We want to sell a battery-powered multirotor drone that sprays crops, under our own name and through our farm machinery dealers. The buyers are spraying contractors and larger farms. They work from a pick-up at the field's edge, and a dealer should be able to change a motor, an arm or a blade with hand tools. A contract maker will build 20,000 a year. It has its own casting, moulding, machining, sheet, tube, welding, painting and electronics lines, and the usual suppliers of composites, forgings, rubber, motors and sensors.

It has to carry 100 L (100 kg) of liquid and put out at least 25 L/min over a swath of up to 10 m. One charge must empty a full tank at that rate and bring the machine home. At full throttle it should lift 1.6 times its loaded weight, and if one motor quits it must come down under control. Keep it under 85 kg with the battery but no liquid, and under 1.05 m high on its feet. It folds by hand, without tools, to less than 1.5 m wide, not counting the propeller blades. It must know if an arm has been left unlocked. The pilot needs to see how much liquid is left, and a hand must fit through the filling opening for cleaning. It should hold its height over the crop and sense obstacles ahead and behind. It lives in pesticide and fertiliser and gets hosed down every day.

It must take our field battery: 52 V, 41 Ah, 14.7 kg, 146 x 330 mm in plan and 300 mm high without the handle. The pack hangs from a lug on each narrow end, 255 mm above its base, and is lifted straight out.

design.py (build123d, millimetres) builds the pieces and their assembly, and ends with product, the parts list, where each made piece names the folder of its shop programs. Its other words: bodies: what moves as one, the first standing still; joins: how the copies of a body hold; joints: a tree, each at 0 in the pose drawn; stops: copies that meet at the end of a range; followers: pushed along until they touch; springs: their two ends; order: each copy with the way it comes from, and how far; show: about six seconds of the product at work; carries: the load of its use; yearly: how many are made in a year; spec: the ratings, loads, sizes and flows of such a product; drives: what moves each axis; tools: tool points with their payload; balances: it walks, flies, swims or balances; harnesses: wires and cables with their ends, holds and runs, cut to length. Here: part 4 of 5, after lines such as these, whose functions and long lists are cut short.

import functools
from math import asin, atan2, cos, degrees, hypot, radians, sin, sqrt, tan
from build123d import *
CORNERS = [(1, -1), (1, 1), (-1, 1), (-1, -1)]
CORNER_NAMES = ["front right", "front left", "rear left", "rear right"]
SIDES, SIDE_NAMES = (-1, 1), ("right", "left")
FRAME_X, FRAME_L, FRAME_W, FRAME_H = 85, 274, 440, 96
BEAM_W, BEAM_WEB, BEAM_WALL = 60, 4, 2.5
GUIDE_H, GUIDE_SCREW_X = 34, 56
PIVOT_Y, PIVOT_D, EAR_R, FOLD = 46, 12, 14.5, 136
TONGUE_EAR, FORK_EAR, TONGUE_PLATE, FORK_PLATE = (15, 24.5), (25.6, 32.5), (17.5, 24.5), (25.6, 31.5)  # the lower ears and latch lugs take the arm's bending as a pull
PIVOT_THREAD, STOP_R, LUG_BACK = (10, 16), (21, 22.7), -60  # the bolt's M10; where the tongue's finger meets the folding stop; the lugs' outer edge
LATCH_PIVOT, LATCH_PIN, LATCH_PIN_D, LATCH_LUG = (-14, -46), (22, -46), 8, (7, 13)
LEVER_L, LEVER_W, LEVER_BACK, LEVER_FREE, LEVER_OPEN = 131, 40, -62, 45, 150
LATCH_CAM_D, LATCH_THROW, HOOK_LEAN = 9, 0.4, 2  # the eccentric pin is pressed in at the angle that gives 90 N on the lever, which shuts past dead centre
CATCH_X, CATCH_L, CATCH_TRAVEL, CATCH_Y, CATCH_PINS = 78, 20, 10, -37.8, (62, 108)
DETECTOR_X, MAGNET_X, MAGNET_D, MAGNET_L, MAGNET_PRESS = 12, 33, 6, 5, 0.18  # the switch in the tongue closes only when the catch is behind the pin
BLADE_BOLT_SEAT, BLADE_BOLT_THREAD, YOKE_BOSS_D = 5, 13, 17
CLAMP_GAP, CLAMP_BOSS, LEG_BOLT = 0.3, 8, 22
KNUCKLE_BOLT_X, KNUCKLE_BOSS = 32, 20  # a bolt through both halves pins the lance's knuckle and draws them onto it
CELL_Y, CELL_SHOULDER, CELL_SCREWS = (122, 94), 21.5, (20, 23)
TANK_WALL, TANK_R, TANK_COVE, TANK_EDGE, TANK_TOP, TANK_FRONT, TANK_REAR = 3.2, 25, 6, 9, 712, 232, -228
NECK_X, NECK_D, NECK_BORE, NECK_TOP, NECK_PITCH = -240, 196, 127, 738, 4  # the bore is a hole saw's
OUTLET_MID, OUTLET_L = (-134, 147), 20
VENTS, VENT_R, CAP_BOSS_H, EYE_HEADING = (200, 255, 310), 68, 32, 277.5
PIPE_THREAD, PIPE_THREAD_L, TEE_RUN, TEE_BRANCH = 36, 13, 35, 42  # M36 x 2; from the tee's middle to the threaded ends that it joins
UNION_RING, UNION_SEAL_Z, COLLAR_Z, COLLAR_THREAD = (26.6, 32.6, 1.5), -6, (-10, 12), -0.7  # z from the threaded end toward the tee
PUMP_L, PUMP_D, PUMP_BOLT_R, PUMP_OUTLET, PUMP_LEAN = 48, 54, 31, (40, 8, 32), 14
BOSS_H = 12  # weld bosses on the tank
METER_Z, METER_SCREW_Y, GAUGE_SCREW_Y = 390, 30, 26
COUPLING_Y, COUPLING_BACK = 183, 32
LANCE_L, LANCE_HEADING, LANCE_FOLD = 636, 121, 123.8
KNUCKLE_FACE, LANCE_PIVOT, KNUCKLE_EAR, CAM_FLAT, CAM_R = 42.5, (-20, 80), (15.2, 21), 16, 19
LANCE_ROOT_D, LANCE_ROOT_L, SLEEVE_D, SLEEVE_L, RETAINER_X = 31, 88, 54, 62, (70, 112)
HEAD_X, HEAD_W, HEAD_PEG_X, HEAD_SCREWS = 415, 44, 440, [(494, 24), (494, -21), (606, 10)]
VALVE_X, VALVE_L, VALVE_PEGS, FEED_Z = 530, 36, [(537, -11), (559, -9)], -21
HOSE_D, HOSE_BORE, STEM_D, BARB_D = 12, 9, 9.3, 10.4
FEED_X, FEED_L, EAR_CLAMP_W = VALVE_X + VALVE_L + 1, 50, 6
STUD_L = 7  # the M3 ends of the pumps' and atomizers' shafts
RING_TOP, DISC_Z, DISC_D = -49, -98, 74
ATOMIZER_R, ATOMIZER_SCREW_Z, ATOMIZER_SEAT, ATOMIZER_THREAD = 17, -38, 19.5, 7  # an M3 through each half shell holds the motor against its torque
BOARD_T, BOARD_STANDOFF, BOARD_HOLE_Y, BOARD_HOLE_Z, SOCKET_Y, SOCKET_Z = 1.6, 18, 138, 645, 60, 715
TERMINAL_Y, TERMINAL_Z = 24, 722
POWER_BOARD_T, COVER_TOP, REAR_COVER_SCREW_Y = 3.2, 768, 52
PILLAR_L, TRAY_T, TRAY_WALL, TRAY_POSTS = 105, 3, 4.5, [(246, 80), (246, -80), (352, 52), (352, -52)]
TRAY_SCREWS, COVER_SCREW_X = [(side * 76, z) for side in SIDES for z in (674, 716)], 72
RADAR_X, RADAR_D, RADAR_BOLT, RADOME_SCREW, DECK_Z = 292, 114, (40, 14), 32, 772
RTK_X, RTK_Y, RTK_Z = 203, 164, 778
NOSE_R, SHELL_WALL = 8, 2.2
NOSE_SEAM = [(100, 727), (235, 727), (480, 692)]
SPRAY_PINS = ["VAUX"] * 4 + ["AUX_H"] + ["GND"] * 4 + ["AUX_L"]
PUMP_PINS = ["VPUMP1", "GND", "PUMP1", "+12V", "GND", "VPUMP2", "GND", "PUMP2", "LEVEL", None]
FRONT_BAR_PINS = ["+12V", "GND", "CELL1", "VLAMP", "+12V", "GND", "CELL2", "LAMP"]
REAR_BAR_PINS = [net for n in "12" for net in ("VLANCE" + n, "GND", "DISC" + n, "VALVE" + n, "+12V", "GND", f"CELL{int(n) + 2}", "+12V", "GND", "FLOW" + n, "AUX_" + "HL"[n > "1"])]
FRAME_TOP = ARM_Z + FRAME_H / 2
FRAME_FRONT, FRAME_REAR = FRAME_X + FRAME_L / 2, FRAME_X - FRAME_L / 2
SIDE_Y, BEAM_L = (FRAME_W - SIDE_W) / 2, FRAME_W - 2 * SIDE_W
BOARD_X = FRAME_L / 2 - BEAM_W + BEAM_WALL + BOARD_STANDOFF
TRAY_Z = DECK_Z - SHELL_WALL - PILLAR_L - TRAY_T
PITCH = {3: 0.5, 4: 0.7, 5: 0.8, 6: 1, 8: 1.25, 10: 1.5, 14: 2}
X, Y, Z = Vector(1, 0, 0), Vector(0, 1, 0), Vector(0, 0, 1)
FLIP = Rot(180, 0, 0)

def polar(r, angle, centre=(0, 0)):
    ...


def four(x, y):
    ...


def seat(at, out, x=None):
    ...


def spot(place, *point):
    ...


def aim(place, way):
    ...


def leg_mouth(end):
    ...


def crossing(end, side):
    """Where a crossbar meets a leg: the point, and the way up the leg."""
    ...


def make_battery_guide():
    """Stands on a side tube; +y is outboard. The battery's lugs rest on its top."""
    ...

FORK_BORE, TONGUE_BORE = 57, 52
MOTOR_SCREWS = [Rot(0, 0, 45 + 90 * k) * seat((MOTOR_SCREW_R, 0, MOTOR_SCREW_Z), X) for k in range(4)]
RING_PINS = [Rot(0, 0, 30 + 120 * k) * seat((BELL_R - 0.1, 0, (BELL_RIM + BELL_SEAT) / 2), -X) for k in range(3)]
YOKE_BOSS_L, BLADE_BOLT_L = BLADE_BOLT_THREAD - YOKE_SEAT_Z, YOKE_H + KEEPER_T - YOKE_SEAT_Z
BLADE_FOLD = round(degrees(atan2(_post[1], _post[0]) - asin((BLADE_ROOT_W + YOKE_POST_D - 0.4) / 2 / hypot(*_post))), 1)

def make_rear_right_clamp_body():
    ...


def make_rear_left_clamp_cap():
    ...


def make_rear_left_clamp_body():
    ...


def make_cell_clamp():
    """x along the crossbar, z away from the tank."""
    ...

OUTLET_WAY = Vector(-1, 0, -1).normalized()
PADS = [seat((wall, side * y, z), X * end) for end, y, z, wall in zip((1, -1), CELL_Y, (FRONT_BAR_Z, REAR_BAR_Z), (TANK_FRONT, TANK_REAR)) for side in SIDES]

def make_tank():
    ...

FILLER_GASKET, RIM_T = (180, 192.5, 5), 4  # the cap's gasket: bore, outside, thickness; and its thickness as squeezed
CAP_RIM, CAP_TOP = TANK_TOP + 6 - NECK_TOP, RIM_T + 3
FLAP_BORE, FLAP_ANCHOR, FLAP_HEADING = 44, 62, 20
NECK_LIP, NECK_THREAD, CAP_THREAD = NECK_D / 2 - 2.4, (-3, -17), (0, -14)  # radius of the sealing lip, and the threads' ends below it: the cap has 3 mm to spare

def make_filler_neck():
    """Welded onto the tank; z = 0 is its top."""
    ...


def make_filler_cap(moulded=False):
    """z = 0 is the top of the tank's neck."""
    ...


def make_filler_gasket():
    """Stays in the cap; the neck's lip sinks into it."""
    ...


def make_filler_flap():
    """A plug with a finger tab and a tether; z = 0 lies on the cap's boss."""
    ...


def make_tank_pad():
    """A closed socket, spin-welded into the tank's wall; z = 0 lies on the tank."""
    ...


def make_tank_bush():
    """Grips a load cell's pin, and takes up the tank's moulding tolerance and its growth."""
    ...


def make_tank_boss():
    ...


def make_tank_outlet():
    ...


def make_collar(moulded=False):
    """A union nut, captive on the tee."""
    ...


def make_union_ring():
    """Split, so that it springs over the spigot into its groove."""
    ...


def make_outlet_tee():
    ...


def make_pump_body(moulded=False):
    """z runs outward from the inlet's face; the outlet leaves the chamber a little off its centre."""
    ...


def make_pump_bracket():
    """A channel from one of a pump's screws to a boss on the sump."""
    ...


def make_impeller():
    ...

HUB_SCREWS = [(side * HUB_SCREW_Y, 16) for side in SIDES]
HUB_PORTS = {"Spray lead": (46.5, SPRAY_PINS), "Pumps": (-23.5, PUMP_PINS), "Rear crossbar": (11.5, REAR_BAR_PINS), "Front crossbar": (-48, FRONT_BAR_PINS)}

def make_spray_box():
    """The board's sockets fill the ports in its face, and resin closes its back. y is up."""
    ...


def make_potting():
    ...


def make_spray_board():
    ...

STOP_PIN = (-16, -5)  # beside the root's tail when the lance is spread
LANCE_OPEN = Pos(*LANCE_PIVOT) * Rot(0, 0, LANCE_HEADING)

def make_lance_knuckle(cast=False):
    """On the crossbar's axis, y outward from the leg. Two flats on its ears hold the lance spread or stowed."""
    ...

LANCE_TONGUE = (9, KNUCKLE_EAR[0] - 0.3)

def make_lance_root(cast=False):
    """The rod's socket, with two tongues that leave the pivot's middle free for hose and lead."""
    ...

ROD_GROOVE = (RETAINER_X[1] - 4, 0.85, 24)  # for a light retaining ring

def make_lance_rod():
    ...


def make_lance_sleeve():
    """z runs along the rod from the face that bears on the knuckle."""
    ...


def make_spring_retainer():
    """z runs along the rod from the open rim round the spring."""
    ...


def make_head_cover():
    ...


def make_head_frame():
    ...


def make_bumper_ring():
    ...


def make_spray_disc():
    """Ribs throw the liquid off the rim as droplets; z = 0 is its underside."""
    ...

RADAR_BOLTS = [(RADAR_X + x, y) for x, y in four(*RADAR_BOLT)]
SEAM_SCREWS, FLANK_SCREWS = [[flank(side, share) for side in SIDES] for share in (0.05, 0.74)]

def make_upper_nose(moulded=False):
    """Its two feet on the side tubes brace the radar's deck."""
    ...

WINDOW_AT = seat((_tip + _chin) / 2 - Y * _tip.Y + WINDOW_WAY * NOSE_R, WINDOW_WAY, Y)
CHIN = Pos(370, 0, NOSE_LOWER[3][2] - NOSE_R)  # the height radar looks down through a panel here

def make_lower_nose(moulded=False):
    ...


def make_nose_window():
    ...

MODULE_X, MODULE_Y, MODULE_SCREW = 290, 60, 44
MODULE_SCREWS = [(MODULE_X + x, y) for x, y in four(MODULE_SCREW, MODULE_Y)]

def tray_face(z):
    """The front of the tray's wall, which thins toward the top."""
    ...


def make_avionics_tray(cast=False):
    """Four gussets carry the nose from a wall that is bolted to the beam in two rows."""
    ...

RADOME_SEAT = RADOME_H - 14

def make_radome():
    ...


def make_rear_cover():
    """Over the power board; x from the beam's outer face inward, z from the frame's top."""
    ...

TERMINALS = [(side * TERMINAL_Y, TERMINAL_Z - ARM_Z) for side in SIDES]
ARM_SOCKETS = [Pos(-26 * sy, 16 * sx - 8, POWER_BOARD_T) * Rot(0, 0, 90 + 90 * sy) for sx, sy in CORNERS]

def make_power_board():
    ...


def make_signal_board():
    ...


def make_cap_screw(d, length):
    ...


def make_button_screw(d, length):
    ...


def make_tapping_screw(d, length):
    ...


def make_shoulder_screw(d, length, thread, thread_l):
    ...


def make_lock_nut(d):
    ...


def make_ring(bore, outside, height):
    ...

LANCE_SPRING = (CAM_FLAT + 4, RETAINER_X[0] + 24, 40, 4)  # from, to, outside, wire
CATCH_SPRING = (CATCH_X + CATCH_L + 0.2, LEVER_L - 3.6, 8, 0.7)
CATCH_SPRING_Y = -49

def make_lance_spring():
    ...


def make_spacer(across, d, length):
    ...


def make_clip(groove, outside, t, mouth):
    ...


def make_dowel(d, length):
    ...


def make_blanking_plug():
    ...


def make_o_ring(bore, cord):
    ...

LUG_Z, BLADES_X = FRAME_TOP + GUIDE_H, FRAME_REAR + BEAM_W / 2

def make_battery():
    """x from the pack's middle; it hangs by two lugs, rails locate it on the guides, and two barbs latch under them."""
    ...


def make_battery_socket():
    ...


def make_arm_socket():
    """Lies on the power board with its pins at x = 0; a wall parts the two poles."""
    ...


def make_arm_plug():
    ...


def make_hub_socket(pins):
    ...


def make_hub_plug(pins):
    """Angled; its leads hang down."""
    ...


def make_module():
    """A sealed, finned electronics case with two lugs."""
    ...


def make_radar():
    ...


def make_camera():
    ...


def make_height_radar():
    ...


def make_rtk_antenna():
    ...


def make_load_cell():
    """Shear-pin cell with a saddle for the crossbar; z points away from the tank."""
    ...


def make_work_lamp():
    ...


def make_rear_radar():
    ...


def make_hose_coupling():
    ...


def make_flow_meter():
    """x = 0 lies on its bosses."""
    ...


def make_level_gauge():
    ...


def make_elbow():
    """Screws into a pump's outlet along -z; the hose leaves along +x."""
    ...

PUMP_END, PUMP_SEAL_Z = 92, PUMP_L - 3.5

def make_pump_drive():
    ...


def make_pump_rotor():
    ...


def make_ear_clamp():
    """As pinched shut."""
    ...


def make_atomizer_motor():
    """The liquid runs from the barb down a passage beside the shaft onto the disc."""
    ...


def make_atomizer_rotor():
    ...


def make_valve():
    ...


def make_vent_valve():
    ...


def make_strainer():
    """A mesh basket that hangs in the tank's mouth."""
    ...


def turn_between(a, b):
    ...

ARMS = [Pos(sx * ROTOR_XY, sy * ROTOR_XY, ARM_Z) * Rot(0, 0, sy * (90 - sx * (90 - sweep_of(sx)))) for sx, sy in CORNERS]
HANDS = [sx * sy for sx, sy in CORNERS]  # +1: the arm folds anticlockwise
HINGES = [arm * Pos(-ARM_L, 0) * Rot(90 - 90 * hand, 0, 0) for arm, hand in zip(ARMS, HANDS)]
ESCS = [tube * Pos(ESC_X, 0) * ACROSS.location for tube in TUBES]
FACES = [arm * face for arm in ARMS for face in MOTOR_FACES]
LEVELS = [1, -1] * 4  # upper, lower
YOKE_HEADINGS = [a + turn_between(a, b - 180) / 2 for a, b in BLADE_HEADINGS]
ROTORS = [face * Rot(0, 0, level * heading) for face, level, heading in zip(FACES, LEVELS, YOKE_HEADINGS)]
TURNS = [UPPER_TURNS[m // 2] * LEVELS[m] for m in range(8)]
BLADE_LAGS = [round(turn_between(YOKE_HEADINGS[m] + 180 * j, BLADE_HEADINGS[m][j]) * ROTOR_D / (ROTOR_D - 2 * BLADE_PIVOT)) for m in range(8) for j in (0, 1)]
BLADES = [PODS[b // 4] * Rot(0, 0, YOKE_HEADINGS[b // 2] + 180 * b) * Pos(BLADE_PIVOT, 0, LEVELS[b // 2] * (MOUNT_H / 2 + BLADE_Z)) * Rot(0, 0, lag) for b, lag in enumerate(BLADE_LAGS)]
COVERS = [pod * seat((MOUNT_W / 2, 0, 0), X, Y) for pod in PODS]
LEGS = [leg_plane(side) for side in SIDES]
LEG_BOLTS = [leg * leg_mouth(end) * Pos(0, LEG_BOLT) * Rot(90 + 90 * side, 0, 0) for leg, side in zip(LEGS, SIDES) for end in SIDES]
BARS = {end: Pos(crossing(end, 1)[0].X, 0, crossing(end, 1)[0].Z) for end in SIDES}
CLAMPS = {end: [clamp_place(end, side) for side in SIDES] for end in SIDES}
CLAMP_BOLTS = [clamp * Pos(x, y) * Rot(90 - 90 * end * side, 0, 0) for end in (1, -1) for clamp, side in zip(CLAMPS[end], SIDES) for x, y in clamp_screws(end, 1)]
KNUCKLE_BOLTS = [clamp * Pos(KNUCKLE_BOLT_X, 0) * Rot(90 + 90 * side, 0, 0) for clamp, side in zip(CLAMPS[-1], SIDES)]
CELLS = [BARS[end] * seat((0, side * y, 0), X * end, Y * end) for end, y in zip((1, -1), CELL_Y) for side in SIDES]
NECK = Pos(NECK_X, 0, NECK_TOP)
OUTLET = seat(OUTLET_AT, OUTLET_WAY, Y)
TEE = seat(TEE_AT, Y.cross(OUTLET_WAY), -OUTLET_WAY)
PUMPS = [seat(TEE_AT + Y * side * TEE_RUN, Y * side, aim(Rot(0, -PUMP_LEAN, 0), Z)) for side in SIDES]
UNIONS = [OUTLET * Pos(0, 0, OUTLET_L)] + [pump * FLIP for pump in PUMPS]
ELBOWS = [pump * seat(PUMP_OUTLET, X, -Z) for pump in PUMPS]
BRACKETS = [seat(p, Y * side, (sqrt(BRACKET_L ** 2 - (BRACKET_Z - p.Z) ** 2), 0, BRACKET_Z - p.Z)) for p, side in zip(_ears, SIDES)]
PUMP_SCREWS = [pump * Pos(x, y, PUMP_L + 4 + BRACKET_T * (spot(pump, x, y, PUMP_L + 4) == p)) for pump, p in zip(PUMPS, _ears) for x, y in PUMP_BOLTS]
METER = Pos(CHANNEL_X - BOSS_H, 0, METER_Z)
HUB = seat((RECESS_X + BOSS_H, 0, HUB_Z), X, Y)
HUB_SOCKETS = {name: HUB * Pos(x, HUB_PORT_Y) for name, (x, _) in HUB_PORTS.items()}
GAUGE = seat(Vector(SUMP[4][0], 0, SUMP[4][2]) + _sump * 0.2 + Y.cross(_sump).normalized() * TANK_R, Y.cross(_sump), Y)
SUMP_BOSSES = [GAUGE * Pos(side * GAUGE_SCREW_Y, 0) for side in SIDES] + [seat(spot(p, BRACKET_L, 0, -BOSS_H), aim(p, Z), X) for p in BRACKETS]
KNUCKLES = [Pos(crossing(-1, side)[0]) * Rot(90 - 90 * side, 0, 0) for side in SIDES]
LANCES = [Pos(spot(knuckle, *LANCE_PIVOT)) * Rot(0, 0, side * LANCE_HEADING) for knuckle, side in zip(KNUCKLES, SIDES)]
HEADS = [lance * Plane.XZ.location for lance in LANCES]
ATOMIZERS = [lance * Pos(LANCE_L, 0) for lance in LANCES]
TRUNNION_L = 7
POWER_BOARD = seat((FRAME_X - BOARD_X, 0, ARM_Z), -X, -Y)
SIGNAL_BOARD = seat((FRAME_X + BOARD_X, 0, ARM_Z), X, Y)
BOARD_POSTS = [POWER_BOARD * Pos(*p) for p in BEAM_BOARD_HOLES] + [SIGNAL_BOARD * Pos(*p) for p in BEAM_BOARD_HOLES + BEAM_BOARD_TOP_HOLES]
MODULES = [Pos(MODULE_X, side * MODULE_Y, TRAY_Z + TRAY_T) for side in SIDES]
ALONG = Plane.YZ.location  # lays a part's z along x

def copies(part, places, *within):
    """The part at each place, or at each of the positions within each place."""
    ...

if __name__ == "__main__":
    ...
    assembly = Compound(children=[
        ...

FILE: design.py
        CLAMPS[-1][0] * FLIP * make_rear_right_clamp_body(),  # Rear right clamp body-1
        CLAMPS[-1][1] * FLIP * make_rear_left_clamp_cap(),  # Rear left clamp cap-1
        CLAMPS[-1][1] * make_rear_left_clamp_body(),  # Rear left clamp body-1
        *copies(make_cap_screw(4, 16), CLAMP_BOLTS, Pos(0, 0, CLAMP_BOSS)),  # Clamp screw
        *copies(make_load_cell(), CELLS),  # Load cell
        *copies(make_cell_clamp(), CELLS),  # Cell clamp
        *copies(make_cap_screw(4, 12), CELLS, *[Pos(x, y, 4) for x, y in four(*CELL_SCREWS)]),  # Cell screw
        BARS[1] * make_work_lamp(),  # Work lamp-1
        BARS[-1] * make_rear_radar(),  # Rear radar-1
        *copies(make_hose_coupling(), [BARS[-1] * Pos(0, side * COUPLING_Y) for side in SIDES]),  # Hose coupling
        Location() * make_tank(),  # Tank-1
        *copies(make_tank_pad(), PADS),  # Tank pad
        *copies(make_tank_bush(), PADS),  # Tank bush
        *copies(make_tank_boss(), [METER * seat((BOSS_H, side * METER_SCREW_Y, 0), -X, Z) for side in SIDES] + [HUB * seat((x, y, -BOSS_H), Z, Y) for x, y in HUB_SCREWS] + SUMP_BOSSES),  # Tank boss
        OUTLET * make_tank_outlet(),  # Tank outlet-1
        NECK * make_filler_neck(),  # Filler neck-1
        Pos(NECK_X, 0, TANK_TOP) * make_strainer(),  # Strainer-1
        NECK * Pos(0, 0, RIM_T - FILLER_GASKET[2]) * make_filler_gasket(),  # Filler gasket-1
        NECK * make_filler_cap(),  # Filler cap-1
        NECK * Pos(0, 0, CAP_TOP + CAP_BOSS_H) * Rot(0, 0, FLAP_HEADING) * make_filler_flap(),  # Filler flap-1
        *copies(make_vent_valve(), [NECK * Pos(*polar(VENT_R, a), CAP_TOP) for a in VENTS]),  # Vent valve
        *copies(make_collar(), UNIONS),  # Collar
        *copies(make_union_ring(), UNIONS),  # Union ring
        *copies(make_o_ring(24, 2.5), UNIONS, Pos(0, 0, UNION_SEAL_Z)),  # Union gasket
        TEE * make_outlet_tee(),  # Outlet tee-1
        *copies(make_pump_body(), PUMPS),  # Pump body
        *copies(make_impeller(), PUMPS),  # Impeller

        *copies(make_pump_drive(), PUMPS),  # Pump drive
        *copies(make_pump_rotor(), PUMPS),  # Pump rotor
        *copies(make_lock_nut(3), PUMPS, Pos(0, 0, 29) * FLIP),  # Impeller nut
        *copies(make_o_ring(44.5, 2), PUMPS, Pos(0, 0, PUMP_SEAL_Z)),  # Pump seal
        *copies(make_pump_bracket(), BRACKETS),  # Pump bracket
        *copies(make_tapping_screw(3.5, 16), PUMP_SCREWS),  # Pump screw
        *copies(make_elbow(), ELBOWS),  # Hose elbow
        METER * make_flow_meter(),  # Flow meter-1
        *copies(make_tapping_screw(4.2, 13), [METER * seat((-4, side * METER_SCREW_Y, 0), -X) for side in SIDES] + [HUB * Pos(x, y, BOARD_T + 2.5) for x, y in HUB_SCREWS] + [p * Pos(0, 0, BOSS_H + 4) for p in SUMP_BOSSES]),  # Tank screw
        GAUGE * make_level_gauge(),  # Level gauge-1
        HUB * make_spray_board(),  # Spray board-1
        HUB * make_spray_box(),  # Spray box-1
        HUB * make_potting(),  # Potting-1
        HUB_SOCKETS["Spray lead"] * make_hub_socket(SPRAY_PINS),  # Spray lead socket-1
        HUB_SOCKETS["Spray lead"] * make_hub_plug(SPRAY_PINS),  # Spray lead plug-1
        HUB_SOCKETS["Pumps"] * make_hub_socket(PUMP_PINS),  # Pumps socket-1
        HUB_SOCKETS["Pumps"] * make_hub_plug(PUMP_PINS),  # Pumps plug-1
        HUB_SOCKETS["Rear crossbar"] * make_hub_socket(REAR_BAR_PINS),  # Rear crossbar socket-1
        HUB_SOCKETS["Rear crossbar"] * make_hub_plug(REAR_BAR_PINS),  # Rear crossbar plug-1
        HUB_SOCKETS["Front crossbar"] * make_hub_socket(FRONT_BAR_PINS),  # Front crossbar socket-1
        HUB_SOCKETS["Front crossbar"] * make_hub_plug(FRONT_BAR_PINS),  # Front crossbar plug-1
        *copies(make_lance_knuckle(), KNUCKLES),  # Lance knuckle
        *copies(make_cap_screw(5, 50), KNUCKLE_BOLTS, Pos(0, 0, KNUCKLE_BOSS)),  # Knuckle bolt
        *copies(make_lock_nut(5), KNUCKLE_BOLTS, Pos(0, 0, -KNUCKLE_BOSS) * FLIP),  # Knuckle nut
        *copies(make_dowel(5, 40), KNUCKLES, LANCE_OPEN * Pos(*STOP_PIN, -20)),  # Lance stop pin
        *copies(make_lance_root(), [LANCES[0] * FLIP, LANCES[1]]),  # Lance root
        *copies(make_shoulder_screw(8, TRUNNION_L, 6, 6), LANCES, *[turn * Pos(0, 0, LANCE_TONGUE[1] + TRUNNION_L) for turn in (Location(), FLIP)]),  # Trunnion
        *copies(make_lance_rod(), LANCES),  # Lance rod
        *copies(make_lance_sleeve(), LANCES, Pos(CAM_FLAT, 0) * ALONG),  # Lance sleeve
        *copies(make_lance_spring(), LANCES, Pos(LANCE_SPRING[0], 0) * ALONG),  # Lance spring
        *copies(make_spring_retainer(), LANCES, Pos(RETAINER_X[0], 0) * ALONG),  # Spring retainer
        *copies(make_clip(ROD_GROOVE[2], 28, 0.75, 3), LANCES, Pos(ROD_GROOVE[0], 0) * ALONG),  # Lance circlip
        *copies(make_head_frame(), HEADS),  # Head frame
        *copies(make_head_cover(), HEADS),  # Head cover
        *copies(make_tapping_screw(2.9, 9.5), HEADS, *[Pos(x, y, 2.5) for x, y in HEAD_SCREWS]),  # Head screw
        *copies(make_valve(), LANCES),  # Solenoid valve
        *copies(make_ring(HOSE_BORE, HOSE_D, FEED_L), LANCES, Pos(FEED_X, 0, FEED_Z) * ALONG),  # Feed hose
        *copies(make_ear_clamp(), LANCES, *[Pos(FEED_X + x, 0, FEED_Z) * ALONG * Rot(0, 0, 90) for x in (2, FEED_L - 2 - EAR_CLAMP_W)]),  # Hose clamp
        *copies(make_atomizer_motor(), ATOMIZERS),  # Atomizer motor
        *copies(make_atomizer_rotor(), ATOMIZERS),  # Atomizer rotor
        *copies(make_button_screw(3, 8), HEADS, *[Pos(LANCE_L, ATOMIZER_SCREW_Z) * turn * Pos(0, 0, ATOMIZER_SEAT) for turn in (FLIP, Location())]),  # Atomizer screw
        *copies(make_bumper_ring(), ATOMIZERS, Pos(0, 0, RING_TOP)),  # Bumper ring
        *copies(make_spray_disc(), ATOMIZERS, Pos(0, 0, DISC_Z)),  # Spray disc
        *copies(make_lock_nut(3), ATOMIZERS, Pos(0, 0, DISC_Z) * FLIP),  # Disc nut
        *copies(make_battery_guide(), [Pos(FRAME_X, side * SIDE_Y, FRAME_TOP) * Rot(0, 0, 90 - 90 * side) for side in SIDES]),  # Battery guide
        *copies(make_button_screw(4, 8), [Pos(FRAME_X + x, y, FRAME_TOP + 3) for x, y in four(GUIDE_SCREW_X, SIDE_Y)]),  # Guide screw
        Pos(FRAME_X, 0) * make_battery(),  # Battery-1
        Location() * make_battery_socket(),  # Battery socket-1
        *copies(make_button_screw(4, 10), [seat((FRAME_REAR + BEAM_W, side * SOCKET_Y, SOCKET_Z), X) for side in SIDES]),  # Socket screw
        *copies(make_spacer(7, 4, BOARD_STANDOFF), BOARD_POSTS, FLIP),  # Board spacer
        *copies(make_button_screw(4, 8), BOARD_POSTS, FLIP * Pos(0, 0, BOARD_STANDOFF + BEAM_WALL)),  # Spacer screw
        POWER_BOARD * make_power_board(),  # Power board-1
        SIGNAL_BOARD * make_signal_board(),  # Signal board-1
        *copies(make_button_screw(4, 8), [post * Pos(0, 0, POWER_BOARD_T if k < 2 else BOARD_T) for k, post in enumerate(BOARD_POSTS)]),  # Board screw
        *copies(make_button_screw(8, 16), [POWER_BOARD * Pos(x, y, POWER_BOARD_T) for x, y in TERMINALS]),  # Terminal screw
        *copies(make_arm_socket(), [POWER_BOARD], *ARM_SOCKETS),  # Arm socket
        *copies(make_arm_plug(), [POWER_BOARD], *ARM_SOCKETS),  # Arm plug
        Pos(FRAME_REAR, 0, FRAME_TOP) * make_rear_cover(),  # Rear cover-1
        *copies(make_button_screw(4, 10), [Pos(BLADES_X, side * REAR_COVER_SCREW_Y, COVER_TOP) for side in SIDES]),  # Rear cover screw
        Location() * make_avionics_tray(),  # Avionics tray-1
        *copies(make_cap_screw(5, 16), [seat((tray_face(z - 3), y, z), X) for y, z in TRAY_SCREWS]),  # Tray screw
        *copies(make_lock_nut(5), [seat((FRAME_FRONT - BEAM_WEB, y, z), -X) for y, z in TRAY_SCREWS]),  # Tray nut
        *copies(make_blanking_plug(), [seat((FRAME_REAR, y, z), -X) for y, z in TRAY_SCREWS]),  # Blanking plug
        MODULES[0] * make_module(),  # Flight module-1
        MODULES[1] * make_module(),  # Radio module-1
        *copies(make_button_screw(4, 8), [Pos(x, y, TRAY_Z) * FLIP for x, y in MODULE_SCREWS + RADAR_BOLTS]),  # Module screw
        *copies(make_spacer(8, 4, PILLAR_L), [Pos(x, y, TRAY_Z + TRAY_T) for x, y in RADAR_BOLTS]),  # Radar pillar
        Location() * make_lower_nose(),  # Lower nose-1
        *copies(make_tapping_screw(3.5, 13), [Pos(x, y, TRAY_Z + TRAY_T) for x, y in TRAY_POSTS]),  # Nose screw
        WINDOW_AT * make_camera(),  # Camera-1
        WINDOW_AT * make_nose_window(),  # Nose window-1
        Location() * make_upper_nose(),  # Upper nose-1
        *copies(make_button_screw(4, 8), [Pos(FRAME_X + x, y, (NOSE_SEAM[0][1] if x > 0 else FRAME_TOP) + SHELL_WALL) for x, y in four(COVER_SCREW_X, SIDE_Y)]),  # Cover screw
        *copies(make_tapping_screw(2.9, 9.5), SEAM_SCREWS),  # Seam screw
        *copies(make_button_screw(3, 8), FLANK_SCREWS),  # Flank screw
        CHIN * make_height_radar(),  # Height radar-1
        *copies(make_rtk_antenna(), [Pos(RTK_X, side * RTK_Y, RTK_Z) for side in SIDES]),  # RTK antenna
        *copies(make_spacer(18, 12, 6), [Pos(RTK_X, side * RTK_Y, RTK_Z - SHELL_WALL) * FLIP for side in SIDES]),  # Antenna nut
        Pos(RADAR_X, 0, DECK_Z) * make_radar(),  # Radar-1
        *copies(make_cap_screw(4, 12), [Pos(x, y, DECK_Z + 4) for x, y in RADAR_BOLTS]),  # Radar screw
        Pos(RADAR_X, 0, DECK_Z) * make_radome(),  # Radome-1
        *copies(make_cap_screw(3, 10), [Pos(RADAR_X + x, y, DECK_Z + RADOME_SEAT + 2.5) for x, y in four(RADOME_SCREW, RADOME_SCREW)]),  # Radome screw
    ])


# Product

def made(name, material, finish, **more):
    return {name: {"folder": name.lower().replace(" ", "_"), "material": material, "finish": finish, **more}}


def bought(what, *names, **more):
    return {name: {"bought": what, **more} for name in names}


def thread(d, at, way, length, male=False, pitch=0):
    return {"male": male, "d": d, "pitch": pitch or PITCH[d], "from": list(Vector(at)), "to": list(Vector(at) + way * length)}


def some(name, count, unit=0):
    """The names of a piece's copies in one unit, where each unit has that many."""
    return [f"{name}-{unit * count + k + 1}" for k in range(count)]


CAST, NYLON, BLACK, GREY = "aluminium A380", "PA6-GF30", "#26272b", "#b9bcc4"
DARK_PAINT, DARK_PLASTIC, ORANGE = BLACK + " paint", BLACK + " plastic", "#f0763c plastic"
PIPE, LOCKED = dict(male=True, pitch=2), " A4-80 stainless, with locking patch"
PIECES = {}
for entry in [
    *[made(n, "aluminium 6063-T6", "aluminium") for n in ("Side tube", "Cross beam")],
    *[made(n, CAST, DARK_PAINT) for n in ("Front root", "Rear root", "Motor mount", "Blade yoke", "Front leg socket", "Rear leg socket",
                                          "Lance knuckle", "Lance root")],
    *[made(f"{corner.capitalize()} clamp {half}", CAST, DARK_PAINT) for corner in CORNER_NAMES for half in ("cap", "body")],
    *[made(n, CAST, "#c9cbcf paint") for n in ("Motor base", "Motor bell", "Controller case", "Avionics tray")],
    *[made(n, "aluminium 6061-T6", DARK_PAINT) for n in ("Leg frame", "Front crossbar", "Rear crossbar", "Lance rod")],
    *[made(n, "aluminium 5052-H32", DARK_PAINT) for n in ("Leg strap", "Blade keeper")],
    made("Latch lever", "aluminium 7075-T6", DARK_PAINT),
    *[made(n, "aluminium 7075-T73", DARK_PAINT) for n in ("Hinge fork", "Hinge tongue")],
    made("Latch pin", "alloy steel 42CrMo4", "zinc steel"),
    made("Crush tube", "stainless steel 304", "stainless steel"),
    made("Motor shaft", "stainless steel 303", "stainless steel"),
    *[made(n, "stainless steel 304", "stainless steel") for n in ("Catch spring", "Lance spring")],
    *[made(n, NYLON, "#5a5e6a plastic") for n in ("Blade CCW", "Blade CW", "Blade core CCW", "Blade core CW")],
    *[made(n, NYLON, DARK_PLASTIC) for n in ("Mount cover", "Controller shell", "Cell clamp", "Lance sleeve", "Spring retainer", "Head frame", "Head cover", "Spray box", "Pump bracket")],
    made("Battery guide", NYLON, "#d5d6d8 plastic"),
    made("Safety catch", "acetal (POM)", ORANGE),
    made("Spray disc", "acetal (POM)", DARK_PLASTIC),
    *[made(n, "ASA", GREY + " plastic") for n in ("Upper nose", "Lower nose", "Rear cover")],
    made("Radome", "ASA", "#8e9198 plastic"),
    made("Controller lid", "PC V0", "#d5d6d8 plastic"),
    made("Red lens", "PC", "#f08078 plastic", folder="lamp_lens"),
    made("Green lens", "PC", "#6fe0b0 plastic", folder="lamp_lens"),
    made("Nose window", "PC", "#59636a plastic"),
    *[made(n, "HDPE", "#eeeef2 plastic") for n in ("Tank", "Tank pad", "Tank boss")],
    made("Filler neck", "HDPE", "#eeeef2 plastic", threads=[thread(NECK_D, (0, 0, NECK_THREAD[0]), -Z, NECK_THREAD[0] - NECK_THREAD[1], True, NECK_PITCH)]),
    made("Tank outlet", "HDPE", "#eeeef2 plastic", threads=[thread(PIPE_THREAD, (0, 0, OUTLET_L), -Z, PIPE_THREAD_L, **PIPE)]),
    made("Filler cap", "PP", "#858a94 plastic", threads=[thread(NECK_D, (0, 0, CAP_THREAD[0]), -Z, CAP_THREAD[0] - CAP_THREAD[1], False, NECK_PITCH)]),
    *[made(n, "TPU", ORANGE) for n in ("Filler flap", "Bumper ring")],
    made("Collar", "PP-GF30", DARK_PLASTIC, threads=[thread(PIPE_THREAD, (0, 0, COLLAR_THREAD), -Z, COLLAR_THREAD - COLLAR_Z[0], pitch=2)]),
    made("Outlet tee", "PP-GF30", DARK_PLASTIC),
    made("Union ring", "acetal (POM)", DARK_PLASTIC, flexible=True),
    made("Pump body", "PP-GF30", DARK_PLASTIC, threads=[thread(PIPE_THREAD, (0, 0, 0), Z, PIPE_THREAD_L, **PIPE)]),
    made("Impeller", "PP-GF30", DARK_PLASTIC),
    *[made(n, "rubber EPDM", "black rubber") for n in ("Stub seal", "Arm seal", "Foot pad", "Lance bumper", "Lead grommet", "Cable bush", "Tank bush", "Lid gasket", "Filler gasket")],
    *[made(n, "FR4", "black plastic") for n in ("Controller board", "Power board", "Signal board", "Spray board")],
    bought("roll-wrapped carbon fibre tube 60 x 56", "Front stub", finish="#34353a plastic", material="carbon fibre", grams=115),
    bought("roll-wrapped carbon fibre tube 60 x 56, long", "Rear stub", finish="#34353a plastic", material="carbon fibre", grams=185),
    bought("roll-wrapped carbon fibre tube 54 x 50", "Arm tube", finish="#34353a plastic", material="carbon fibre", grams=265),
    bought("frameless outrunner motor 155 x 16, 60 rpm/V, 52 V 6 kW", "Stator", finish="copper", grams=880),
    bought("frameless outrunner motor 155 x 16, 60 rpm/V, 52 V 6 kW", "Magnet ring", finish="#c9cbcf paint", grams=400),
    bought("BEARING 6003", "Bearing outer ring", "Bearing inner ring"),
    bought("DIN6799 12", "Shaft clip"),
    bought("single-turn retaining ring 25 x 0.75, stainless spring steel", "Lance circlip", material="stainless steel", grams=1, flexible=True),
    bought("ISO4762 M6x20" + LOCKED, "Root screw", "Strap bolt", finish="blackened steel"),
    bought("ISO4762 M5x55" + LOCKED, "Frame screw", "Leg bolt", finish="blackened steel"),
    bought("ISO4762 M5x50" + LOCKED, "Knuckle bolt", finish="blackened steel"),
    bought("ISO4762 M5x16" + LOCKED, "Motor screw", "Tray screw"),
    bought("ISO4762 M4x16" + LOCKED, "Clamp screw"),
    bought("ISO4762 M4x12" + LOCKED, "Shell screw", "Cell screw", "Radar screw"),
    bought("ISO4762 M3x10" + LOCKED, "Lid screw", "Radome screw", finish="blackened steel"),
    bought("ISO7380 M8x16" + LOCKED, "Terminal screw"),
    bought("ISO7380 M5x45" + LOCKED, "Yoke screw"),
    bought("ISO7380 M4x10" + LOCKED, "Socket screw", "Rear cover screw"),
    bought("ISO7380 M4x8" + LOCKED, "Guide screw", "Spacer screw", "Board screw", "Cover screw", "Module screw"),
    bought("ISO7380 M3x12" + LOCKED, "Detector screw"),
    bought("ISO7380 M3x8" + LOCKED, "Controller board screw", "Flank screw", "Atomizer screw"),
    bought("ISO7380 M3x6" + LOCKED, "Mount cover screw", "Root pin screw", "Fork pin screw", "Tongue pin screw", "Mount pin screw"),
    bought("TAPPING 4.2x13 stainless", "Tank screw"),
    bought("TAPPING 3.5x16 stainless", "Pump screw"),
    bought("TAPPING 3.5x13 stainless", "Nose screw"),
    bought("TAPPING 2.9x9.5 stainless", "Head screw", "Seam screw"),
    bought("ISO7040 M10 stainless", "Hinge nut"),
    bought("ISO7040 M6 stainless", "Root nut", "Strap nut"),
    bought("ISO7040 M5 stainless", "Leg nut", "Knuckle nut", "Tray nut"),
    bought("ISO10511 M3 stainless", "Impeller nut", "Disc nut"),
    bought("ISO4035 M12x1 stainless", "Antenna nut"),
    bought("hardened dowel pin ISO 8734 8 x 40, stainless C1", "Lever pin", material="stainless steel 420", grams=16),
    bought("nylon grommet edging for 2 mm sheet, adhesive lined", "Slot edging", material="PA6", finish=DARK_PLASTIC, grams=0.8),
    bought("MAGNET 6x5", "Arm magnet"),
    bought("open grommet for a 32 mm hole in 2.5 mm sheet", "Floor grommet", material="rubber EPDM", finish="black rubber", grams=4),
    bought("blanking plug for a 5.2 mm hole", "Blanking plug", material="rubber EPDM", finish="black rubber", grams=0.2),
    bought("ISO2338 5x40 stainless", "Lance stop pin", material="stainless steel"),
    bought("ISO2338 4x40 stainless", "Catch pin", material="stainless steel"),
    bought("ISO2338 3x8 stainless", "Ring pin", material="stainless steel"),
    bought("low-head shoulder screw 12 x 65, M10", "Hinge bolt", material="stainless steel", grams=79, threads=[thread(PIVOT_THREAD[0], (0, 0, -2 * FORK_EAR[1]), -Z, PIVOT_THREAD[1], True)]),
    bought("low-head shoulder screw 10 x 30, M8" + LOCKED, "Blade bolt", material="stainless steel", grams=30, threads=[thread(8, (0, 0, -BLADE_BOLT_L), -Z, BLADE_BOLT_THREAD, True)]),
    bought("low-head shoulder screw 8 x 7, M6" + LOCKED, "Trunnion", material="stainless steel", grams=7, threads=[thread(6, (0, 0, -TRUNNION_L), -Z, 6, True)]),
    bought("polymer thrust washer 12 x 24 x 1", "Hinge spacer", material="acetal (POM)", finish=DARK_PLASTIC, grams=0.5),
    bought("PTFE friction washer 10.4 x 30 x 1.6", "Blade washer", material="PTFE", finish=DARK_PLASTIC, grams=2),  # drawn as the bolt squeezes it
    bought("sintered bronze bush 10 x 14 x 18", "Blade bush", material="bronze", grams=9),
    bought("hexagon spacer M4 x 18", "Board spacer", material="brass", grams=4, threads=[thread(4, (0, 0, 0), Z, BOARD_STANDOFF)]),
    bought("hexagon spacer M4 x 106", "Radar pillar", material="aluminium", grams=13, threads=[thread(4, (0, 0, 0), Z, PILLAR_L)]),
    bought("thermal gap pad 68 x 78 x 3", "Gap pad", material="silicone", grams=30),  # drawn as the board squeezes it
    bought("ORING 24x2.5", "Union gasket", material="rubber FKM"),
    bought("ORING 44.5x2", "Pump seal", material="rubber FKM"),
    bought("push-in breather valve 22 mm, silicone, 15 L/min", "Vent valve", material="silicone", finish="#6d6c68 plastic", grams=2),
    bought("filler basket strainer 126 mm, stainless mesh in a PP frame", "Strainer", material="PP", finish="stainless steel", grams=55),
    bought("PU hose 12 x 9", "Feed hose", material="TPU", finish="clear", tube=HOSE_D, grams=3),
    bought("stepless ear clamp 13.3 x 6, stainless", "Hose clamp", material="stainless steel", grams=1.3),
    bought("swivel elbow M14 with FKM seal and clamping nut for hose 12 x 9", "Hose elbow", material="PP", finish=DARK_PLASTIC, grams=10, threads=[thread(14, (0, 0, 0), -Z, 14, True)]),
    bought("hose coupling 12 mm with clamping nuts and pipe clip 30 mm", "Hose coupling", material="PP", finish=DARK_PLASTIC, grams=28),
    bought("two-channel electromagnetic flow meter 12 V 1 W, 40 L/min", "Flow meter", finish=DARK_PLASTIC, grams=170),
    bought("through-wall capacitive level sensor 12 V", "Level gauge", finish=DARK_PLASTIC, grams=10),
    bought("canned wet-rotor brushless pump motor 52 V 200 W with driver", "Pump drive", finish=DARK_PLASTIC, grams=260),
    bought("canned wet-rotor brushless pump motor 52 V 200 W with driver", "Pump rotor", finish="stainless steel", grams=70, threads=[thread(3, (0, 0, 31), -Z, STUD_L, True)]),
    bought("brushless atomizer motor 52 V 300 W with driver and 7 mm feed passage", "Atomizer motor", finish=DARK_PLASTIC, grams=290,
           threads=[thread(3, (0, side * ATOMIZER_R, ATOMIZER_SCREW_Z), Y * -side, ATOMIZER_THREAD) for side in SIDES]),
    bought("brushless atomizer motor 52 V 300 W with driver and 7 mm feed passage", "Atomizer rotor", finish="stainless steel", grams=45,
           threads=[thread(3, (0, 0, DISC_Z + 2), -Z, STUD_L, True)]),
    bought("solenoid valve 52 V 5 W, normally shut, Kv 1.2, inlet with clamping nut for hose 12 x 9", "Solenoid valve", finish=DARK_PLASTIC, grams=85),
    bought("shear-pin load cell 100 kg, 12 V with 0 to 3 V output, with pegged saddle for 30 mm tube", "Load cell", material="aluminium", finish=DARK_PAINT, grams=95,
           threads=[thread(4, (x, y, 0), -Z, 10.5) for x, y in four(*CELL_SCREWS)]),
    bought("LED work lamp 52 V 15 W with pipe clip 30 mm", "Work lamp", finish=DARK_PAINT, grams=150),
    bought("millimetre-wave radar 12 V 4 W with pipe clip 30 mm", "Rear radar", finish=DARK_PLASTIC, grams=90),
    bought("millimetre-wave height radar 12 V 3 W, 0.3 to 50 m", "Height radar", finish=DARK_PLASTIC, grams=45),
    bought("rotating phased-array radar 52 V 18 W", "Radar", finish=DARK_PLASTIC, grams=650,
           threads=[thread(3, (x, y, RADOME_SEAT), -Z, 9) for x, y in four(RADOME_SCREW, RADOME_SCREW)]),
    bought("stereo and FPV camera module 12 V 4 W, serial video on coax", "Camera", finish=DARK_PLASTIC, grams=70),
    bought("RTK GNSS antenna, stud mount M12 x 1", "RTK antenna", finish="#8e9198 plastic", grams=45, threads=[thread(12, (0, 0, 0), -Z, 12, True, 1)]),
    bought("2.4 and 5.8 GHz whip antenna with band clip 60 mm", "Radio antenna", finish=DARK_PLASTIC, grams=35),
    bought("sealed reed switch", "Arm detector", finish=DARK_PLASTIC, grams=5, threads=[thread(3, (DETECTOR_X, 0.5 - TONGUE_BORE / 2, 0), Y, 7)]),
    *[bought(what, name, finish="#8e9198 paint", grams=190, threads=[thread(4, (side * MODULE_SCREW, 0, 0), Z, 6) for side in SIDES])
      for name, what in (("Flight module", "flight controller 12 V 8 W with two supply inputs, four CAN ports, compass, barometer and IMUs on internal dampers"),
                         ("Radio module", "radio and video link and RTK receiver 12 V 8 W"))],
    bought("lithium-ion flight battery 52 V 41 Ah with BMS, protection, thermistor, fuse, power switch and latches that its handle frees", "Battery", finish="#a9acb3 plastic", material="PC-ABS", grams=14700),
    *[bought(what.format(half), f"{name} {half}", finish=DARK_PLASTIC, material=material, grams=grams) for half, material in (("socket", NYLON), ("plug", "TPU")) for name, what, grams in [
        ("Arm", "polarised latching power {} 2 x 150 A, 80 V", 38), ("Controller", "sealed latching hybrid {} 2 x 150 A and 6 signals, 80 V, IP67", 24),
        ("Motor", "sealed latching motor {} 3 x 90 A, 80 V, IP67", 16),
        *[(name, f"sealed latching {{}} {len(pins)} x 8.5 A, IP67, key {key}", len(pins)) for key, (name, (_, pins)) in zip("ABCD", HUB_PORTS.items())]]],
    bought("polyurethane potting resin", "Potting", material="TPU", finish=DARK_PLASTIC, grams=150),
    bought("blade battery socket 60 V 500 A, 1000 A for 10 s", "Battery socket", finish=DARK_PLASTIC, grams=280, threads=[t for side in SIDES for t in (
        thread(8, (FRAME_X - BOARD_X, side * TERMINAL_Y, TERMINAL_Z), X, 14), thread(4, (FRAME_REAR + BEAM_W - BEAM_WALL, side * SOCKET_Y, SOCKET_Z), -X, 10),
        thread(4, (BLADES_X, side * REAR_COVER_SCREW_Y, COVER_TOP - SHELL_WALL), -Z, 9.5))]),
]:
    PIECES.update(entry)

BODIES, JOINS, JOINTS, STOPS, SPRINGS, FOLLOWERS, DRIVES = {"frame": ["Side tube-1"]}, [], [], [], [], [], []
ROTOR_NAMES = [f"{corner} {level} rotor" for corner in CORNER_NAMES for level in ("upper", "lower")]
BLADE_NAMES = [rotor.replace("rotor", "blade " + letter) for rotor in ROTOR_NAMES for letter in "AB"]
BLADE_COPIES = [f"Blade {'CCW' if TURNS[b // 2] > 0 else 'CW'}-{b // 4 * 2 + b % 2 + 1}" for b in range(16)]
CORE_COPIES = [copy.replace("Blade", "Blade core") for copy in BLADE_COPIES]
LENS_COPIES = some("Red lens", 2) + some("Green lens", 2)
ROOT_COPIES, STUB_COPIES = some("Front root", 2) + some("Rear root", 2), some("Front stub", 2) + some("Rear stub", 2)


def joint(name, on, place, kind="hinge", way=Z, **more):
    JOINTS.append({"name": name, "type": kind, "on": on, "moves": name, "at": list(place.position), "axis": list(aim(place, way)), **more})


def stops(name, between, *values):
    STOPS.extend({"joint": name, "at": value, "between": between} for value in values)


def stowed_blades(rotors, trail):
    """Those rotors' blades folded together, so many degrees behind their arm's line as it swings in."""
    pose = {}
    for m in rotors:
        pose[ROTOR_NAMES[m]] = turn_between(YOKE_HEADINGS[m], 90) - trail * HANDS[m // 2]
        for j, way in enumerate(SIDES):
            pose[BLADE_NAMES[2 * m + j]] = 90 * way - BLADE_LAGS[2 * m + j]
    return pose


for k, corner in enumerate(CORNER_NAMES):
    n, hinge, arm, latch, catch = k + 1, HINGES[k], corner + " arm", corner + " latch", corner + " catch"
    BODIES[arm] = [c for name, count in [
        ("Hinge tongue", 1), ("Tongue pin screw", 1), ("Latch pin", 1), ("Arm detector", 1), ("Detector screw", 1), ("Lead grommet", 2), ("Cable bush", 1),
        ("Arm tube", 1), ("Arm seal", 1), ("Motor mount", 1), ("Mount pin screw", 2), ("Mount cover", 1),
        ("Mount cover screw", 2), ("Motor base", 2), ("Motor screw", 8), ("Stator", 2), ("Bearing outer ring", 4), ("Controller case", 1), ("Controller shell", 1), ("Shell screw", 4),
        ("Gap pad", 1), ("Controller board", 1), ("Controller board screw", 4), ("Controller lid", 1), ("Lid screw", 4), ("Lid gasket", 1),
        ("Controller socket", 1), ("Controller plug", 1), ("Motor socket", 2), ("Motor plug", 2)] for c in some(name, count, k)] + [LENS_COPIES[k]]
    BODIES[latch] = [f"Latch lever-{n}", f"Catch spring-{n}", *some("Catch pin", 2, k)]
    BODIES[catch] = [f"Safety catch-{n}", f"Arm magnet-{n}"]
    JOINS += [[STUB_COPIES[k], ROOT_COPIES[k], "glue"], [STUB_COPIES[k], f"Hinge fork-{n}", "glue"], [f"Arm tube-{n}", f"Hinge tongue-{n}", "glue"], [f"Arm tube-{n}", f"Motor mount-{n}", "glue"],
              [f"Stub seal-{n}", STUB_COPIES[k], "press"], [f"Arm seal-{n}", f"Arm tube-{n}", "press"], [f"Lever pin-{n}", f"Hinge fork-{n}", "press"],
              [f"Latch pin-{n}", f"Hinge tongue-{n}", "press"], [LENS_COPIES[k], f"Controller lid-{n}", "glue"], [f"Controller shell-{n}", f"Arm tube-{n}", "clamp"],
              [f"Arm magnet-{n}", f"Safety catch-{n}", "press"], [f"Cable bush-{n}", f"Controller case-{n}", "press"], *[[pin, f"Latch lever-{n}", "press"] for pin in some("Catch pin", 2, k)],
              *[[c, f"Controller board-{n}", "solder"] for c in some("Controller socket", 1, k) + some("Motor socket", 2, k)], [f"Arm socket-{n}", "Power board-1", "solder"],
              [f"Controller plug-{n}", f"Controller socket-{n}", "snap"], [f"Arm plug-{n}", f"Arm socket-{n}", "snap"]]
    joint(latch, "frame", hinge * Pos(*LATCH_PIVOT), way=-Z, range=[0, LEVER_OPEN], after={catch: CATCH_TRAVEL}, holds_by=[f"Safety catch-{n}", f"Latch pin-{n}"])  # open, it swings free
    joint(catch, latch, hinge * Pos(CATCH_X, CATCH_SPRING_Y), "slide", X, range=[0, CATCH_TRAVEL])
    joint(arm, "frame", hinge * Pos(0, PIVOT_Y), range=[0, FOLD], after={catch: CATCH_TRAVEL, latch: LEVER_FREE, **stowed_blades((2 * k, 2 * k + 1), 90), **stowed_blades((6 - 2 * k, 7 - 2 * k), 0)},
          holds_by=[f"Latch lever-{n}", f"Latch pin-{n}"])  # folded, the barbed forks of the two controller shells hold it
    stops(arm, [f"Hinge tongue-{n}", f"Hinge fork-{n}"], 0, FOLD)
    stops(latch, [f"Latch lever-{n}", f"Latch pin-{n}"], 0)
    stops(latch, [f"Latch lever-{n}", f"Hinge fork-{n}"], LEVER_OPEN)
    stops(catch, [f"Safety catch-{n}", f"Latch lever-{n}"], 0, CATCH_TRAVEL)
    SPRINGS.append({"copy": f"Catch spring-{n}", "from": [catch, list(spot(hinge, CATCH_SPRING[0], CATCH_SPRING_Y))], "to": [latch, list(spot(hinge, CATCH_SPRING[1], CATCH_SPRING_Y))]})

for m, rotor in enumerate(ROTOR_NAMES):
    n = m + 1
    BODIES[rotor] = [c for name, count in [("Motor bell", 1), ("Magnet ring", 1), ("Ring pin", 3), ("Motor shaft", 1), ("Shaft clip", 1), ("Bearing inner ring", 2), ("Blade yoke", 1), ("Blade keeper", 1),
                                           ("Yoke screw", 4), ("Blade bolt", 2), ("Blade washer", 4)] for c in some(name, count, m)]
    JOINS += [[f"Stator-{n}", f"Motor base-{n}", "glue"], [f"Magnet ring-{n}", f"Motor bell-{n}", "press"], [f"Motor shaft-{n}", f"Motor bell-{n}", "press"],
              [f"Lead grommet-{n}", f"Motor base-{n}", "press"], *[[c, f"Motor bell-{n}", "press"] for c in some("Ring pin", 3, m)], [f"Motor plug-{n}", f"Motor socket-{n}", "snap"],
              *[[c, f"Motor base-{n}", "press"] for c in some("Bearing outer ring", 2, m)], *[[c, f"Motor shaft-{n}", "press"] for c in some("Bearing inner ring", 2, m)]]
    joint(rotor, CORNER_NAMES[m // 2] + " arm", FACES[m], way=Z * LEVELS[m])
    # 60 rpm/V gives 0.16 N m an ampere, and 3100 rpm bare; the propeller hovers at about 1750 rpm and takes all the peak torque at 2300
    DRIVES.append({"joint": rotor, "by": [f"Stator-{n}", f"Magnet ring-{n}"], "rated": 15, "peak": 26, "speed": 3100 * 6})
    for b in (2 * m, 2 * m + 1):
        limits = [way * BLADE_FOLD - BLADE_LAGS[b] for way in SIDES]
        BODIES[BLADE_NAMES[b]] = [BLADE_COPIES[b], CORE_COPIES[b], f"Blade bush-{b + 1}"]
        JOINS += [[BLADE_COPIES[b], CORE_COPIES[b], "overmould"], [f"Blade bush-{b + 1}", BLADE_COPIES[b], "press"]]
        joint(BLADE_NAMES[b], rotor, BLADES[b], range=limits, holds_by=[f"Blade washer-{2 * b + 1}", BLADE_COPIES[b]])
        stops(BLADE_NAMES[b], [BLADE_COPIES[b], f"Blade yoke-{n}"], *limits)

for k, side in enumerate(SIDE_NAMES):
    n, lance, sleeve, disc, pump = k + 1, side + " lance", side + " sleeve", side + " atomizer", side + " pump"
    BODIES[lance] = [c for name, count in [("Lance root", 1), ("Trunnion", 2), ("Lance rod", 1), ("Lance spring", 1), ("Spring retainer", 1), ("Lance circlip", 1), ("Head frame", 1), ("Head cover", 1),
                                           ("Head screw", len(HEAD_SCREWS)), ("Solenoid valve", 1), ("Feed hose", 1), ("Hose clamp", 2), ("Atomizer motor", 1), ("Atomizer screw", 2), ("Bumper ring", 1)] for c in some(name, count, k)]
    BODIES.update({sleeve: [f"Lance sleeve-{n}"], disc: [f"Atomizer rotor-{n}", f"Spray disc-{n}", f"Disc nut-{n}"], pump: [f"Pump rotor-{n}", f"Impeller-{n}", f"Impeller nut-{n}"]})
    JOINS += [[f"Lance rod-{n}", f"Lance root-{n}", "glue"], [f"Lance stop pin-{n}", f"Lance knuckle-{n}", "press"], [f"Feed hose-{n}", f"Solenoid valve-{n}", "press"],
              [f"Feed hose-{n}", f"Atomizer motor-{n}", "press"], [f"Lance bumper-{n}", f"Leg frame-{n}", "press"], [f"Radio antenna-{n}", f"Rear stub-{n}", "clamp"],
              [f"Hose coupling-{n}", "Rear crossbar-1", "clamp"], [f"Rear {side} clamp cap-1", f"Lance knuckle-{n}", "clamp"],
              ["Battery-1", f"Battery guide-{n}", "snap"],  # its handle draws the barbs back, and it is lifted out after each flight
              *[[f"{end} {side} clamp cap-1", held, "clamp"] for end in ("Front", "Rear") for held in (f"Leg frame-{n}", end + " crossbar-1")],
              *[[c, f"Feed hose-{n}", "crimp"] for c in some("Hose clamp", 2, k)], *[[c, f"Leg frame-{n}", "glue"] for c in some("Foot pad", 2, k)]]
    joint(lance, "frame", KNUCKLES[k] * LANCE_OPEN, way=-Z, range=[0, LANCE_FOLD], holds_by=[f"Lance sleeve-{n}", f"Lance knuckle-{n}"])
    joint(sleeve, lance, LANCES[k] * Pos(CAM_FLAT, 0), "slide", X, range=[0, CAM_R - CAM_FLAT + 0.5])
    joint(disc, lance, ATOMIZERS[k] * Pos(0, 0, RING_TOP - 16))
    joint(pump, "frame", PUMPS[k] * Pos(0, 0, PUMP_L + 16))
    stops(lance, [f"Lance root-{n}", f"Lance stop pin-{n}"], 0)
    stops(lance, [f"Head {('frame', 'cover')[k]}-{n}", f"Lance bumper-{n}"], LANCE_FOLD)
    FOLLOWERS.append({"joint": sleeve, "between": [f"Lance sleeve-{n}", f"Lance knuckle-{n}"], "toward": -1})
    SPRINGS.append({"copy": f"Lance spring-{n}", "from": [sleeve, list(spot(LANCES[k], LANCE_SPRING[0], 0))], "to": [lance, list(spot(LANCES[k], LANCE_SPRING[1], 0))]})
    # 0.3 N m throws 13 L/min off the disc at 9500 rpm; above that speed the driver holds the motor to its 300 W
    DRIVES += [{"joint": disc, "by": [f"Atomizer motor-{n}", f"Atomizer rotor-{n}"], "rated": 0.3, "peak": 0.45, "speed": 16000 * 6},
               {"joint": pump, "by": [f"Pump drive-{n}", f"Pump rotor-{n}"], "rated": 0.2, "peak": 0.4, "speed": 9000 * 6}]

BODIES["cap"] = ["Filler cap-1", "Filler gasket-1", "Filler flap-1", *some("Vent valve", 3)]
joint("cap", "frame", NECK, "screw", pitch=NECK_PITCH, range=[0, 1260], comes_out=True)

JOINS += [*[[c, "Tank-1", "weld"] for c in some("Tank pad", 4) + some("Tank boss", 8) + ["Tank outlet-1", "Filler neck-1"]],
          *[[f"Tank bush-{n}", f"{held}-{n}", "press"] for n in range(1, 5) for held in ("Tank pad", "Load cell")],
          *[[c, "Filler cap-1", "press"] for c in BODIES["cap"][1:]],  # the flap is pulled open on its tether for filling
          *[[name + " socket-1", "Spray board-1", "solder"] for name in HUB_PORTS], *[[name + " plug-1", name + " socket-1", "snap"] for name in HUB_PORTS], ["Potting-1", "Spray box-1", "glue"],
          *[[c, f"Side tube-{k + 1}", "glue"] for k in (0, 1) for c in some("Slot edging", 2, k)],
          ["Strainer-1", "Tank-1", "rests"], *[[c, "Cross beam-2", "press"] for c in some("Blanking plug", 4)],
          ["Camera-1", "Lower nose-1", "glue"], ["Height radar-1", "Lower nose-1", "glue"], ["Nose window-1", "Lower nose-1", "glue"],
          ["Work lamp-1", "Front crossbar-1", "clamp"], ["Rear radar-1", "Rear crossbar-1", "clamp"]]


# Order of assembly

def put(names, way=None, travel=40, **more):
    return {"put": [names] if isinstance(names, str) else names, **({"from": list(way), "travel": travel} if way is not None else {}), **more}


def group(name, *steps):
    return {"group": name, "steps": list(steps)}


def stub_steps(k):
    n, out, left = k + 1, aim(HINGES[k], X), aim(HINGES[k], Y)
    antenna = [put(f"Radio antenna-{k - 1}", out, 260)] if k > 1 else []
    return [put(ROOT_COPIES[k], X * CORNERS[k][0]), put(some("Root screw", 8, k), X * CORNERS[k][0], 25), put(some("Root nut", 4, k), X * -CORNERS[k][0], 15),
            group(f"stub {n}", put(STUB_COPIES[k]), put(f"Stub seal-{n}", -out), *antenna),
            put(f"@stub {n}", out, 60), put(f"Root pin screw-{n}", left, 10), put(f"Hinge fork-{n}", out, 70), put(f"Fork pin screw-{n}", left, 10)]


def motor_steps(m):
    """Built and run on the bench. A sleeve through the empty seat backs the first inner ring; one dolly presses both rings of the second bearing."""
    n, up = m + 1, aim(FACES[m], Z)
    bearings = [[f"Bearing {ring} ring-{2 * m + j}" for ring in ("outer", "inner")] for j in (1, 2)]
    pins = [put(c, aim(ROTORS[m] * pin, -Z), 12) for c, pin in zip(some("Ring pin", 3, m), RING_PINS)]
    return [group(f"rotor {n}", put(f"Motor bell-{n}"), put(f"Motor shaft-{n}", up, 100), put(f"Magnet ring-{n}", -up), *pins),
            group(f"motor {n}", put(f"Motor base-{n}"), put(f"Lead grommet-{n}", -up), put(bearings[1], up, 20), put(f"Stator-{n}", up), put(f"@rotor {n}", up, 80),
                  put(bearings[0], -up, 30), put(f"Shaft clip-{n}", path=[list(aim(FACES[m], X) * 20), list(up * -20)]))]


def arm_steps(k):
    n, out, away, left = k + 1, aim(ARMS[k], X), aim(ESCS[k], Z), aim(HINGES[k], Y)
    steps = [put(f"Arm tube-{n}"), put(f"Arm seal-{n}", -out, 300), put(f"Hinge tongue-{n}", -out, 70), put(f"Tongue pin screw-{n}", left, 10),
             put(f"Arm detector-{n}", -out), put(f"Detector screw-{n}", -left), put(f"Latch pin-{n}", aim(HINGES[k], Z), 50), put(f"Motor mount-{n}", out, 80)]
    steps += [put(c, Z * level, 10) for c, level in zip(some("Mount pin screw", 2, k), (1, -1))]
    steps += [put(f"@controller {n}", away), put(f"Controller shell-{n}", -away, 70), put(some("Shell screw", 4, k), -away)]
    controller = group(f"controller {n}", put(f"Controller board-{n}"), put(some("Motor socket", 2, k), away), put([f"Gap pad-{n}", f"Controller socket-{n}"], -away),
                       put(f"Controller case-{n}", -away), put(f"Cable bush-{n}", -away),
                       *[put(names, away) for names in (some("Controller board screw", 4, k), f"Lid gasket-{n}", f"Controller lid-{n}", some("Lid screw", 4, k), LENS_COPIES[k])],
                       put(f"Controller plug-{n}", -away))
    for m in (2 * k, 2 * k + 1):
        screws = [put(c, aim(FACES[m] * screw, Z), 20) for c, screw in zip(some("Motor screw", 4, m), MOTOR_SCREWS)]
        steps += [put(f"@motor {m + 1}", aim(FACES[m], Z)), *screws, put(f"Motor plug-{m + 1}", out, 24)]
    steps += [put(names, aim(COVERS[k], Z)) for names in (f"Mount cover-{n}", some("Mount cover screw", 2, k))]
    up = aim(HINGES[k], Z)
    latch = [group(f"catch {n}", put(f"Safety catch-{n}"), put(f"Arm magnet-{n}", left)), put(f"@catch {n}", path=[list(out * 14), list(left * -40)]), put(f"Catch spring-{n}", -left),
             put(f"Latch lever-{n}", aim(HINGES[k], polar(-1, 90 + HOOK_LEAN))), put([f"Lever pin-{n}", *some("Catch pin", 2, k)], up, 50)]
    return [*motor_steps(2 * k), *motor_steps(2 * k + 1), controller, group(f"arm {n}", *steps),
            put(f"@arm {n}", path=[list(out * (EAR_R + 1) + left * 12), list(left * 18), list(out * 150)]),
            put(some("Hinge spacer", 2, k), left), put(f"Hinge bolt-{n}", up, 100), put(f"Hinge nut-{n}", -up),
            put(f"Arm plug-{n}", path=[list(Y * 45 * CORNERS[k][1]), list(X * -15.5), list(Z * 110)]), *latch]


def propeller_steps(m):
    n, up = m + 1, aim(FACES[m], Z)
    over, under = [some("Blade washer", 4, m)[j::2] for j in (0, 1)][::LEVELS[m]]
    blades = [group(f"blade {b + 1}", put(CORE_COPIES[b]), put(BLADE_COPIES[b], up), put(f"Blade bush-{b + 1}", up)) for b in (2 * m, 2 * m + 1)]
    return blades + [put(names, up) for names in (f"Blade yoke-{n}", under, f"@blade {2 * m + 1}", f"@blade {2 * m + 2}", over, f"Blade keeper-{n}", some("Yoke screw", 4, m) + some("Blade bolt", 2, m))]


def tank_steps():
    steps = [put("Tank-1"), put("Filler neck-1", Z), put(some("Tank pad", 2) + some("Tank boss", 2, 1), X), put(some("Tank pad", 2, 1) + some("Tank boss", 2), -X), put("Tank outlet-1", OUTLET_WAY),
             put("@tee", OUTLET_WAY)]
    drives = [group("tee", put("Outlet tee-1"), *[put(f"{name}-{n}", aim(union, -Z)) for n, union in enumerate(UNIONS, 1) for name in ("Collar", "Union ring", "Union gasket")])]
    for k, side in enumerate(SIDES):
        n, out = k + 1, Y * side
        drives.append(group(f"pump drive {n}", put([f"Pump drive-{n}", f"Pump rotor-{n}"]), put(f"Pump seal-{n}", -out), put(f"Impeller-{n}", -out), put(f"Impeller nut-{n}", -out)))
        steps += [put(f"Pump body-{n}", out), put(f"@pump drive {n}", out), put(f"Tank boss-{n + 6}", out, 20),
                  put(f"Pump bracket-{n}", path=[list(Z * 3.5 + X * 3), list(out * 70)]), put(some("Pump screw", 4, k) + [f"Tank screw-{n + 6}"], out, 70), put(f"Hose elbow-{n}", aim(PUMPS[k], X), 15)]
    steps += [put("Flow meter-1", -X), put(some("Tank screw", 2), -X), *[put(names, aim(GAUGE, Z), 20) for names in (some("Tank boss", 2, 2), "Level gauge-1", some("Tank screw", 2, 2))],
              put("@spray box", X), put(some("Tank screw", 2, 1), X), put([name + " plug-1" for name in HUB_PORTS], X)]
    drives.append(group("spray box", put("Spray board-1"), put([name + " socket-1" for name in HUB_PORTS], X), put("Spray box-1", X), put("Potting-1", in_place="poured")))
    for k, (end, name) in enumerate(((1, "Front"), (-1, "Rear"))):
        fittings = [put("Work lamp-1", Y, 300)] if end > 0 else [put("Rear radar-1", Y, 300), put("Hose coupling-1", -Y, 120), put("Hose coupling-2", Y, 120)]
        drives.append(group(name + " bar", put(name + " crossbar-1"), *fittings))
        steps += [put(some("Tank bush", 2, k), X * end), put(some("Load cell", 2, k), X * end), put(f"@{name} bar", X * end), put(some("Cell clamp", 2, k), X * end), put(some("Cell screw", 8, k), X * end, 20)]
    return [*drives, group("tank", *steps)]


def leg_steps(k):
    n, out = k + 1, aim(LEG_BOLTS[2 * k], Z)
    ups = {end: aim(LEGS[k] * leg_mouth(end), Y) for end in SIDES}
    return [group(f"leg {n}", put(f"Leg frame-{n}"), put(some("Foot pad", 2, k), -Z), put(f"Lance bumper-{n}", ups[1], 380), put(f"Rear leg socket-{n}", ups[-1], 70),
                  put(f"Front leg socket-{n}", ups[1], 70), put(some("Leg bolt", 2, k), out, 70), put(some("Leg nut", 2, k), -out))]


def clamp_steps(k):
    """The body slides up between leg and tank; the screws go in from the open side."""
    steps, outboard = [], Y * SIDES[k]
    for j, (end, name) in enumerate(((1, "Front"), (-1, "Rear"))):
        out, down = aim(CLAMP_BOLTS[10 * j + 5 * k], Z), -crossing(end, SIDES[k])[1]
        steps += [put(f"{name} {SIDE_NAMES[k]} clamp body-1", path=[list(out * -15.5), list(down * 40), list(out * -2), list(outboard * 200)]),
                  *([put(f"Lance knuckle-{k + 1}", outboard)] if end < 0 else []),
                  put(f"{name} {SIDE_NAMES[k]} clamp cap-1", out, 120), put(some("Clamp screw", 5, 2 * j + k), out, 120)]
    return steps + [put(f"Knuckle bolt-{k + 1}", out, 70), put(f"Knuckle nut-{k + 1}", -out, 20)]
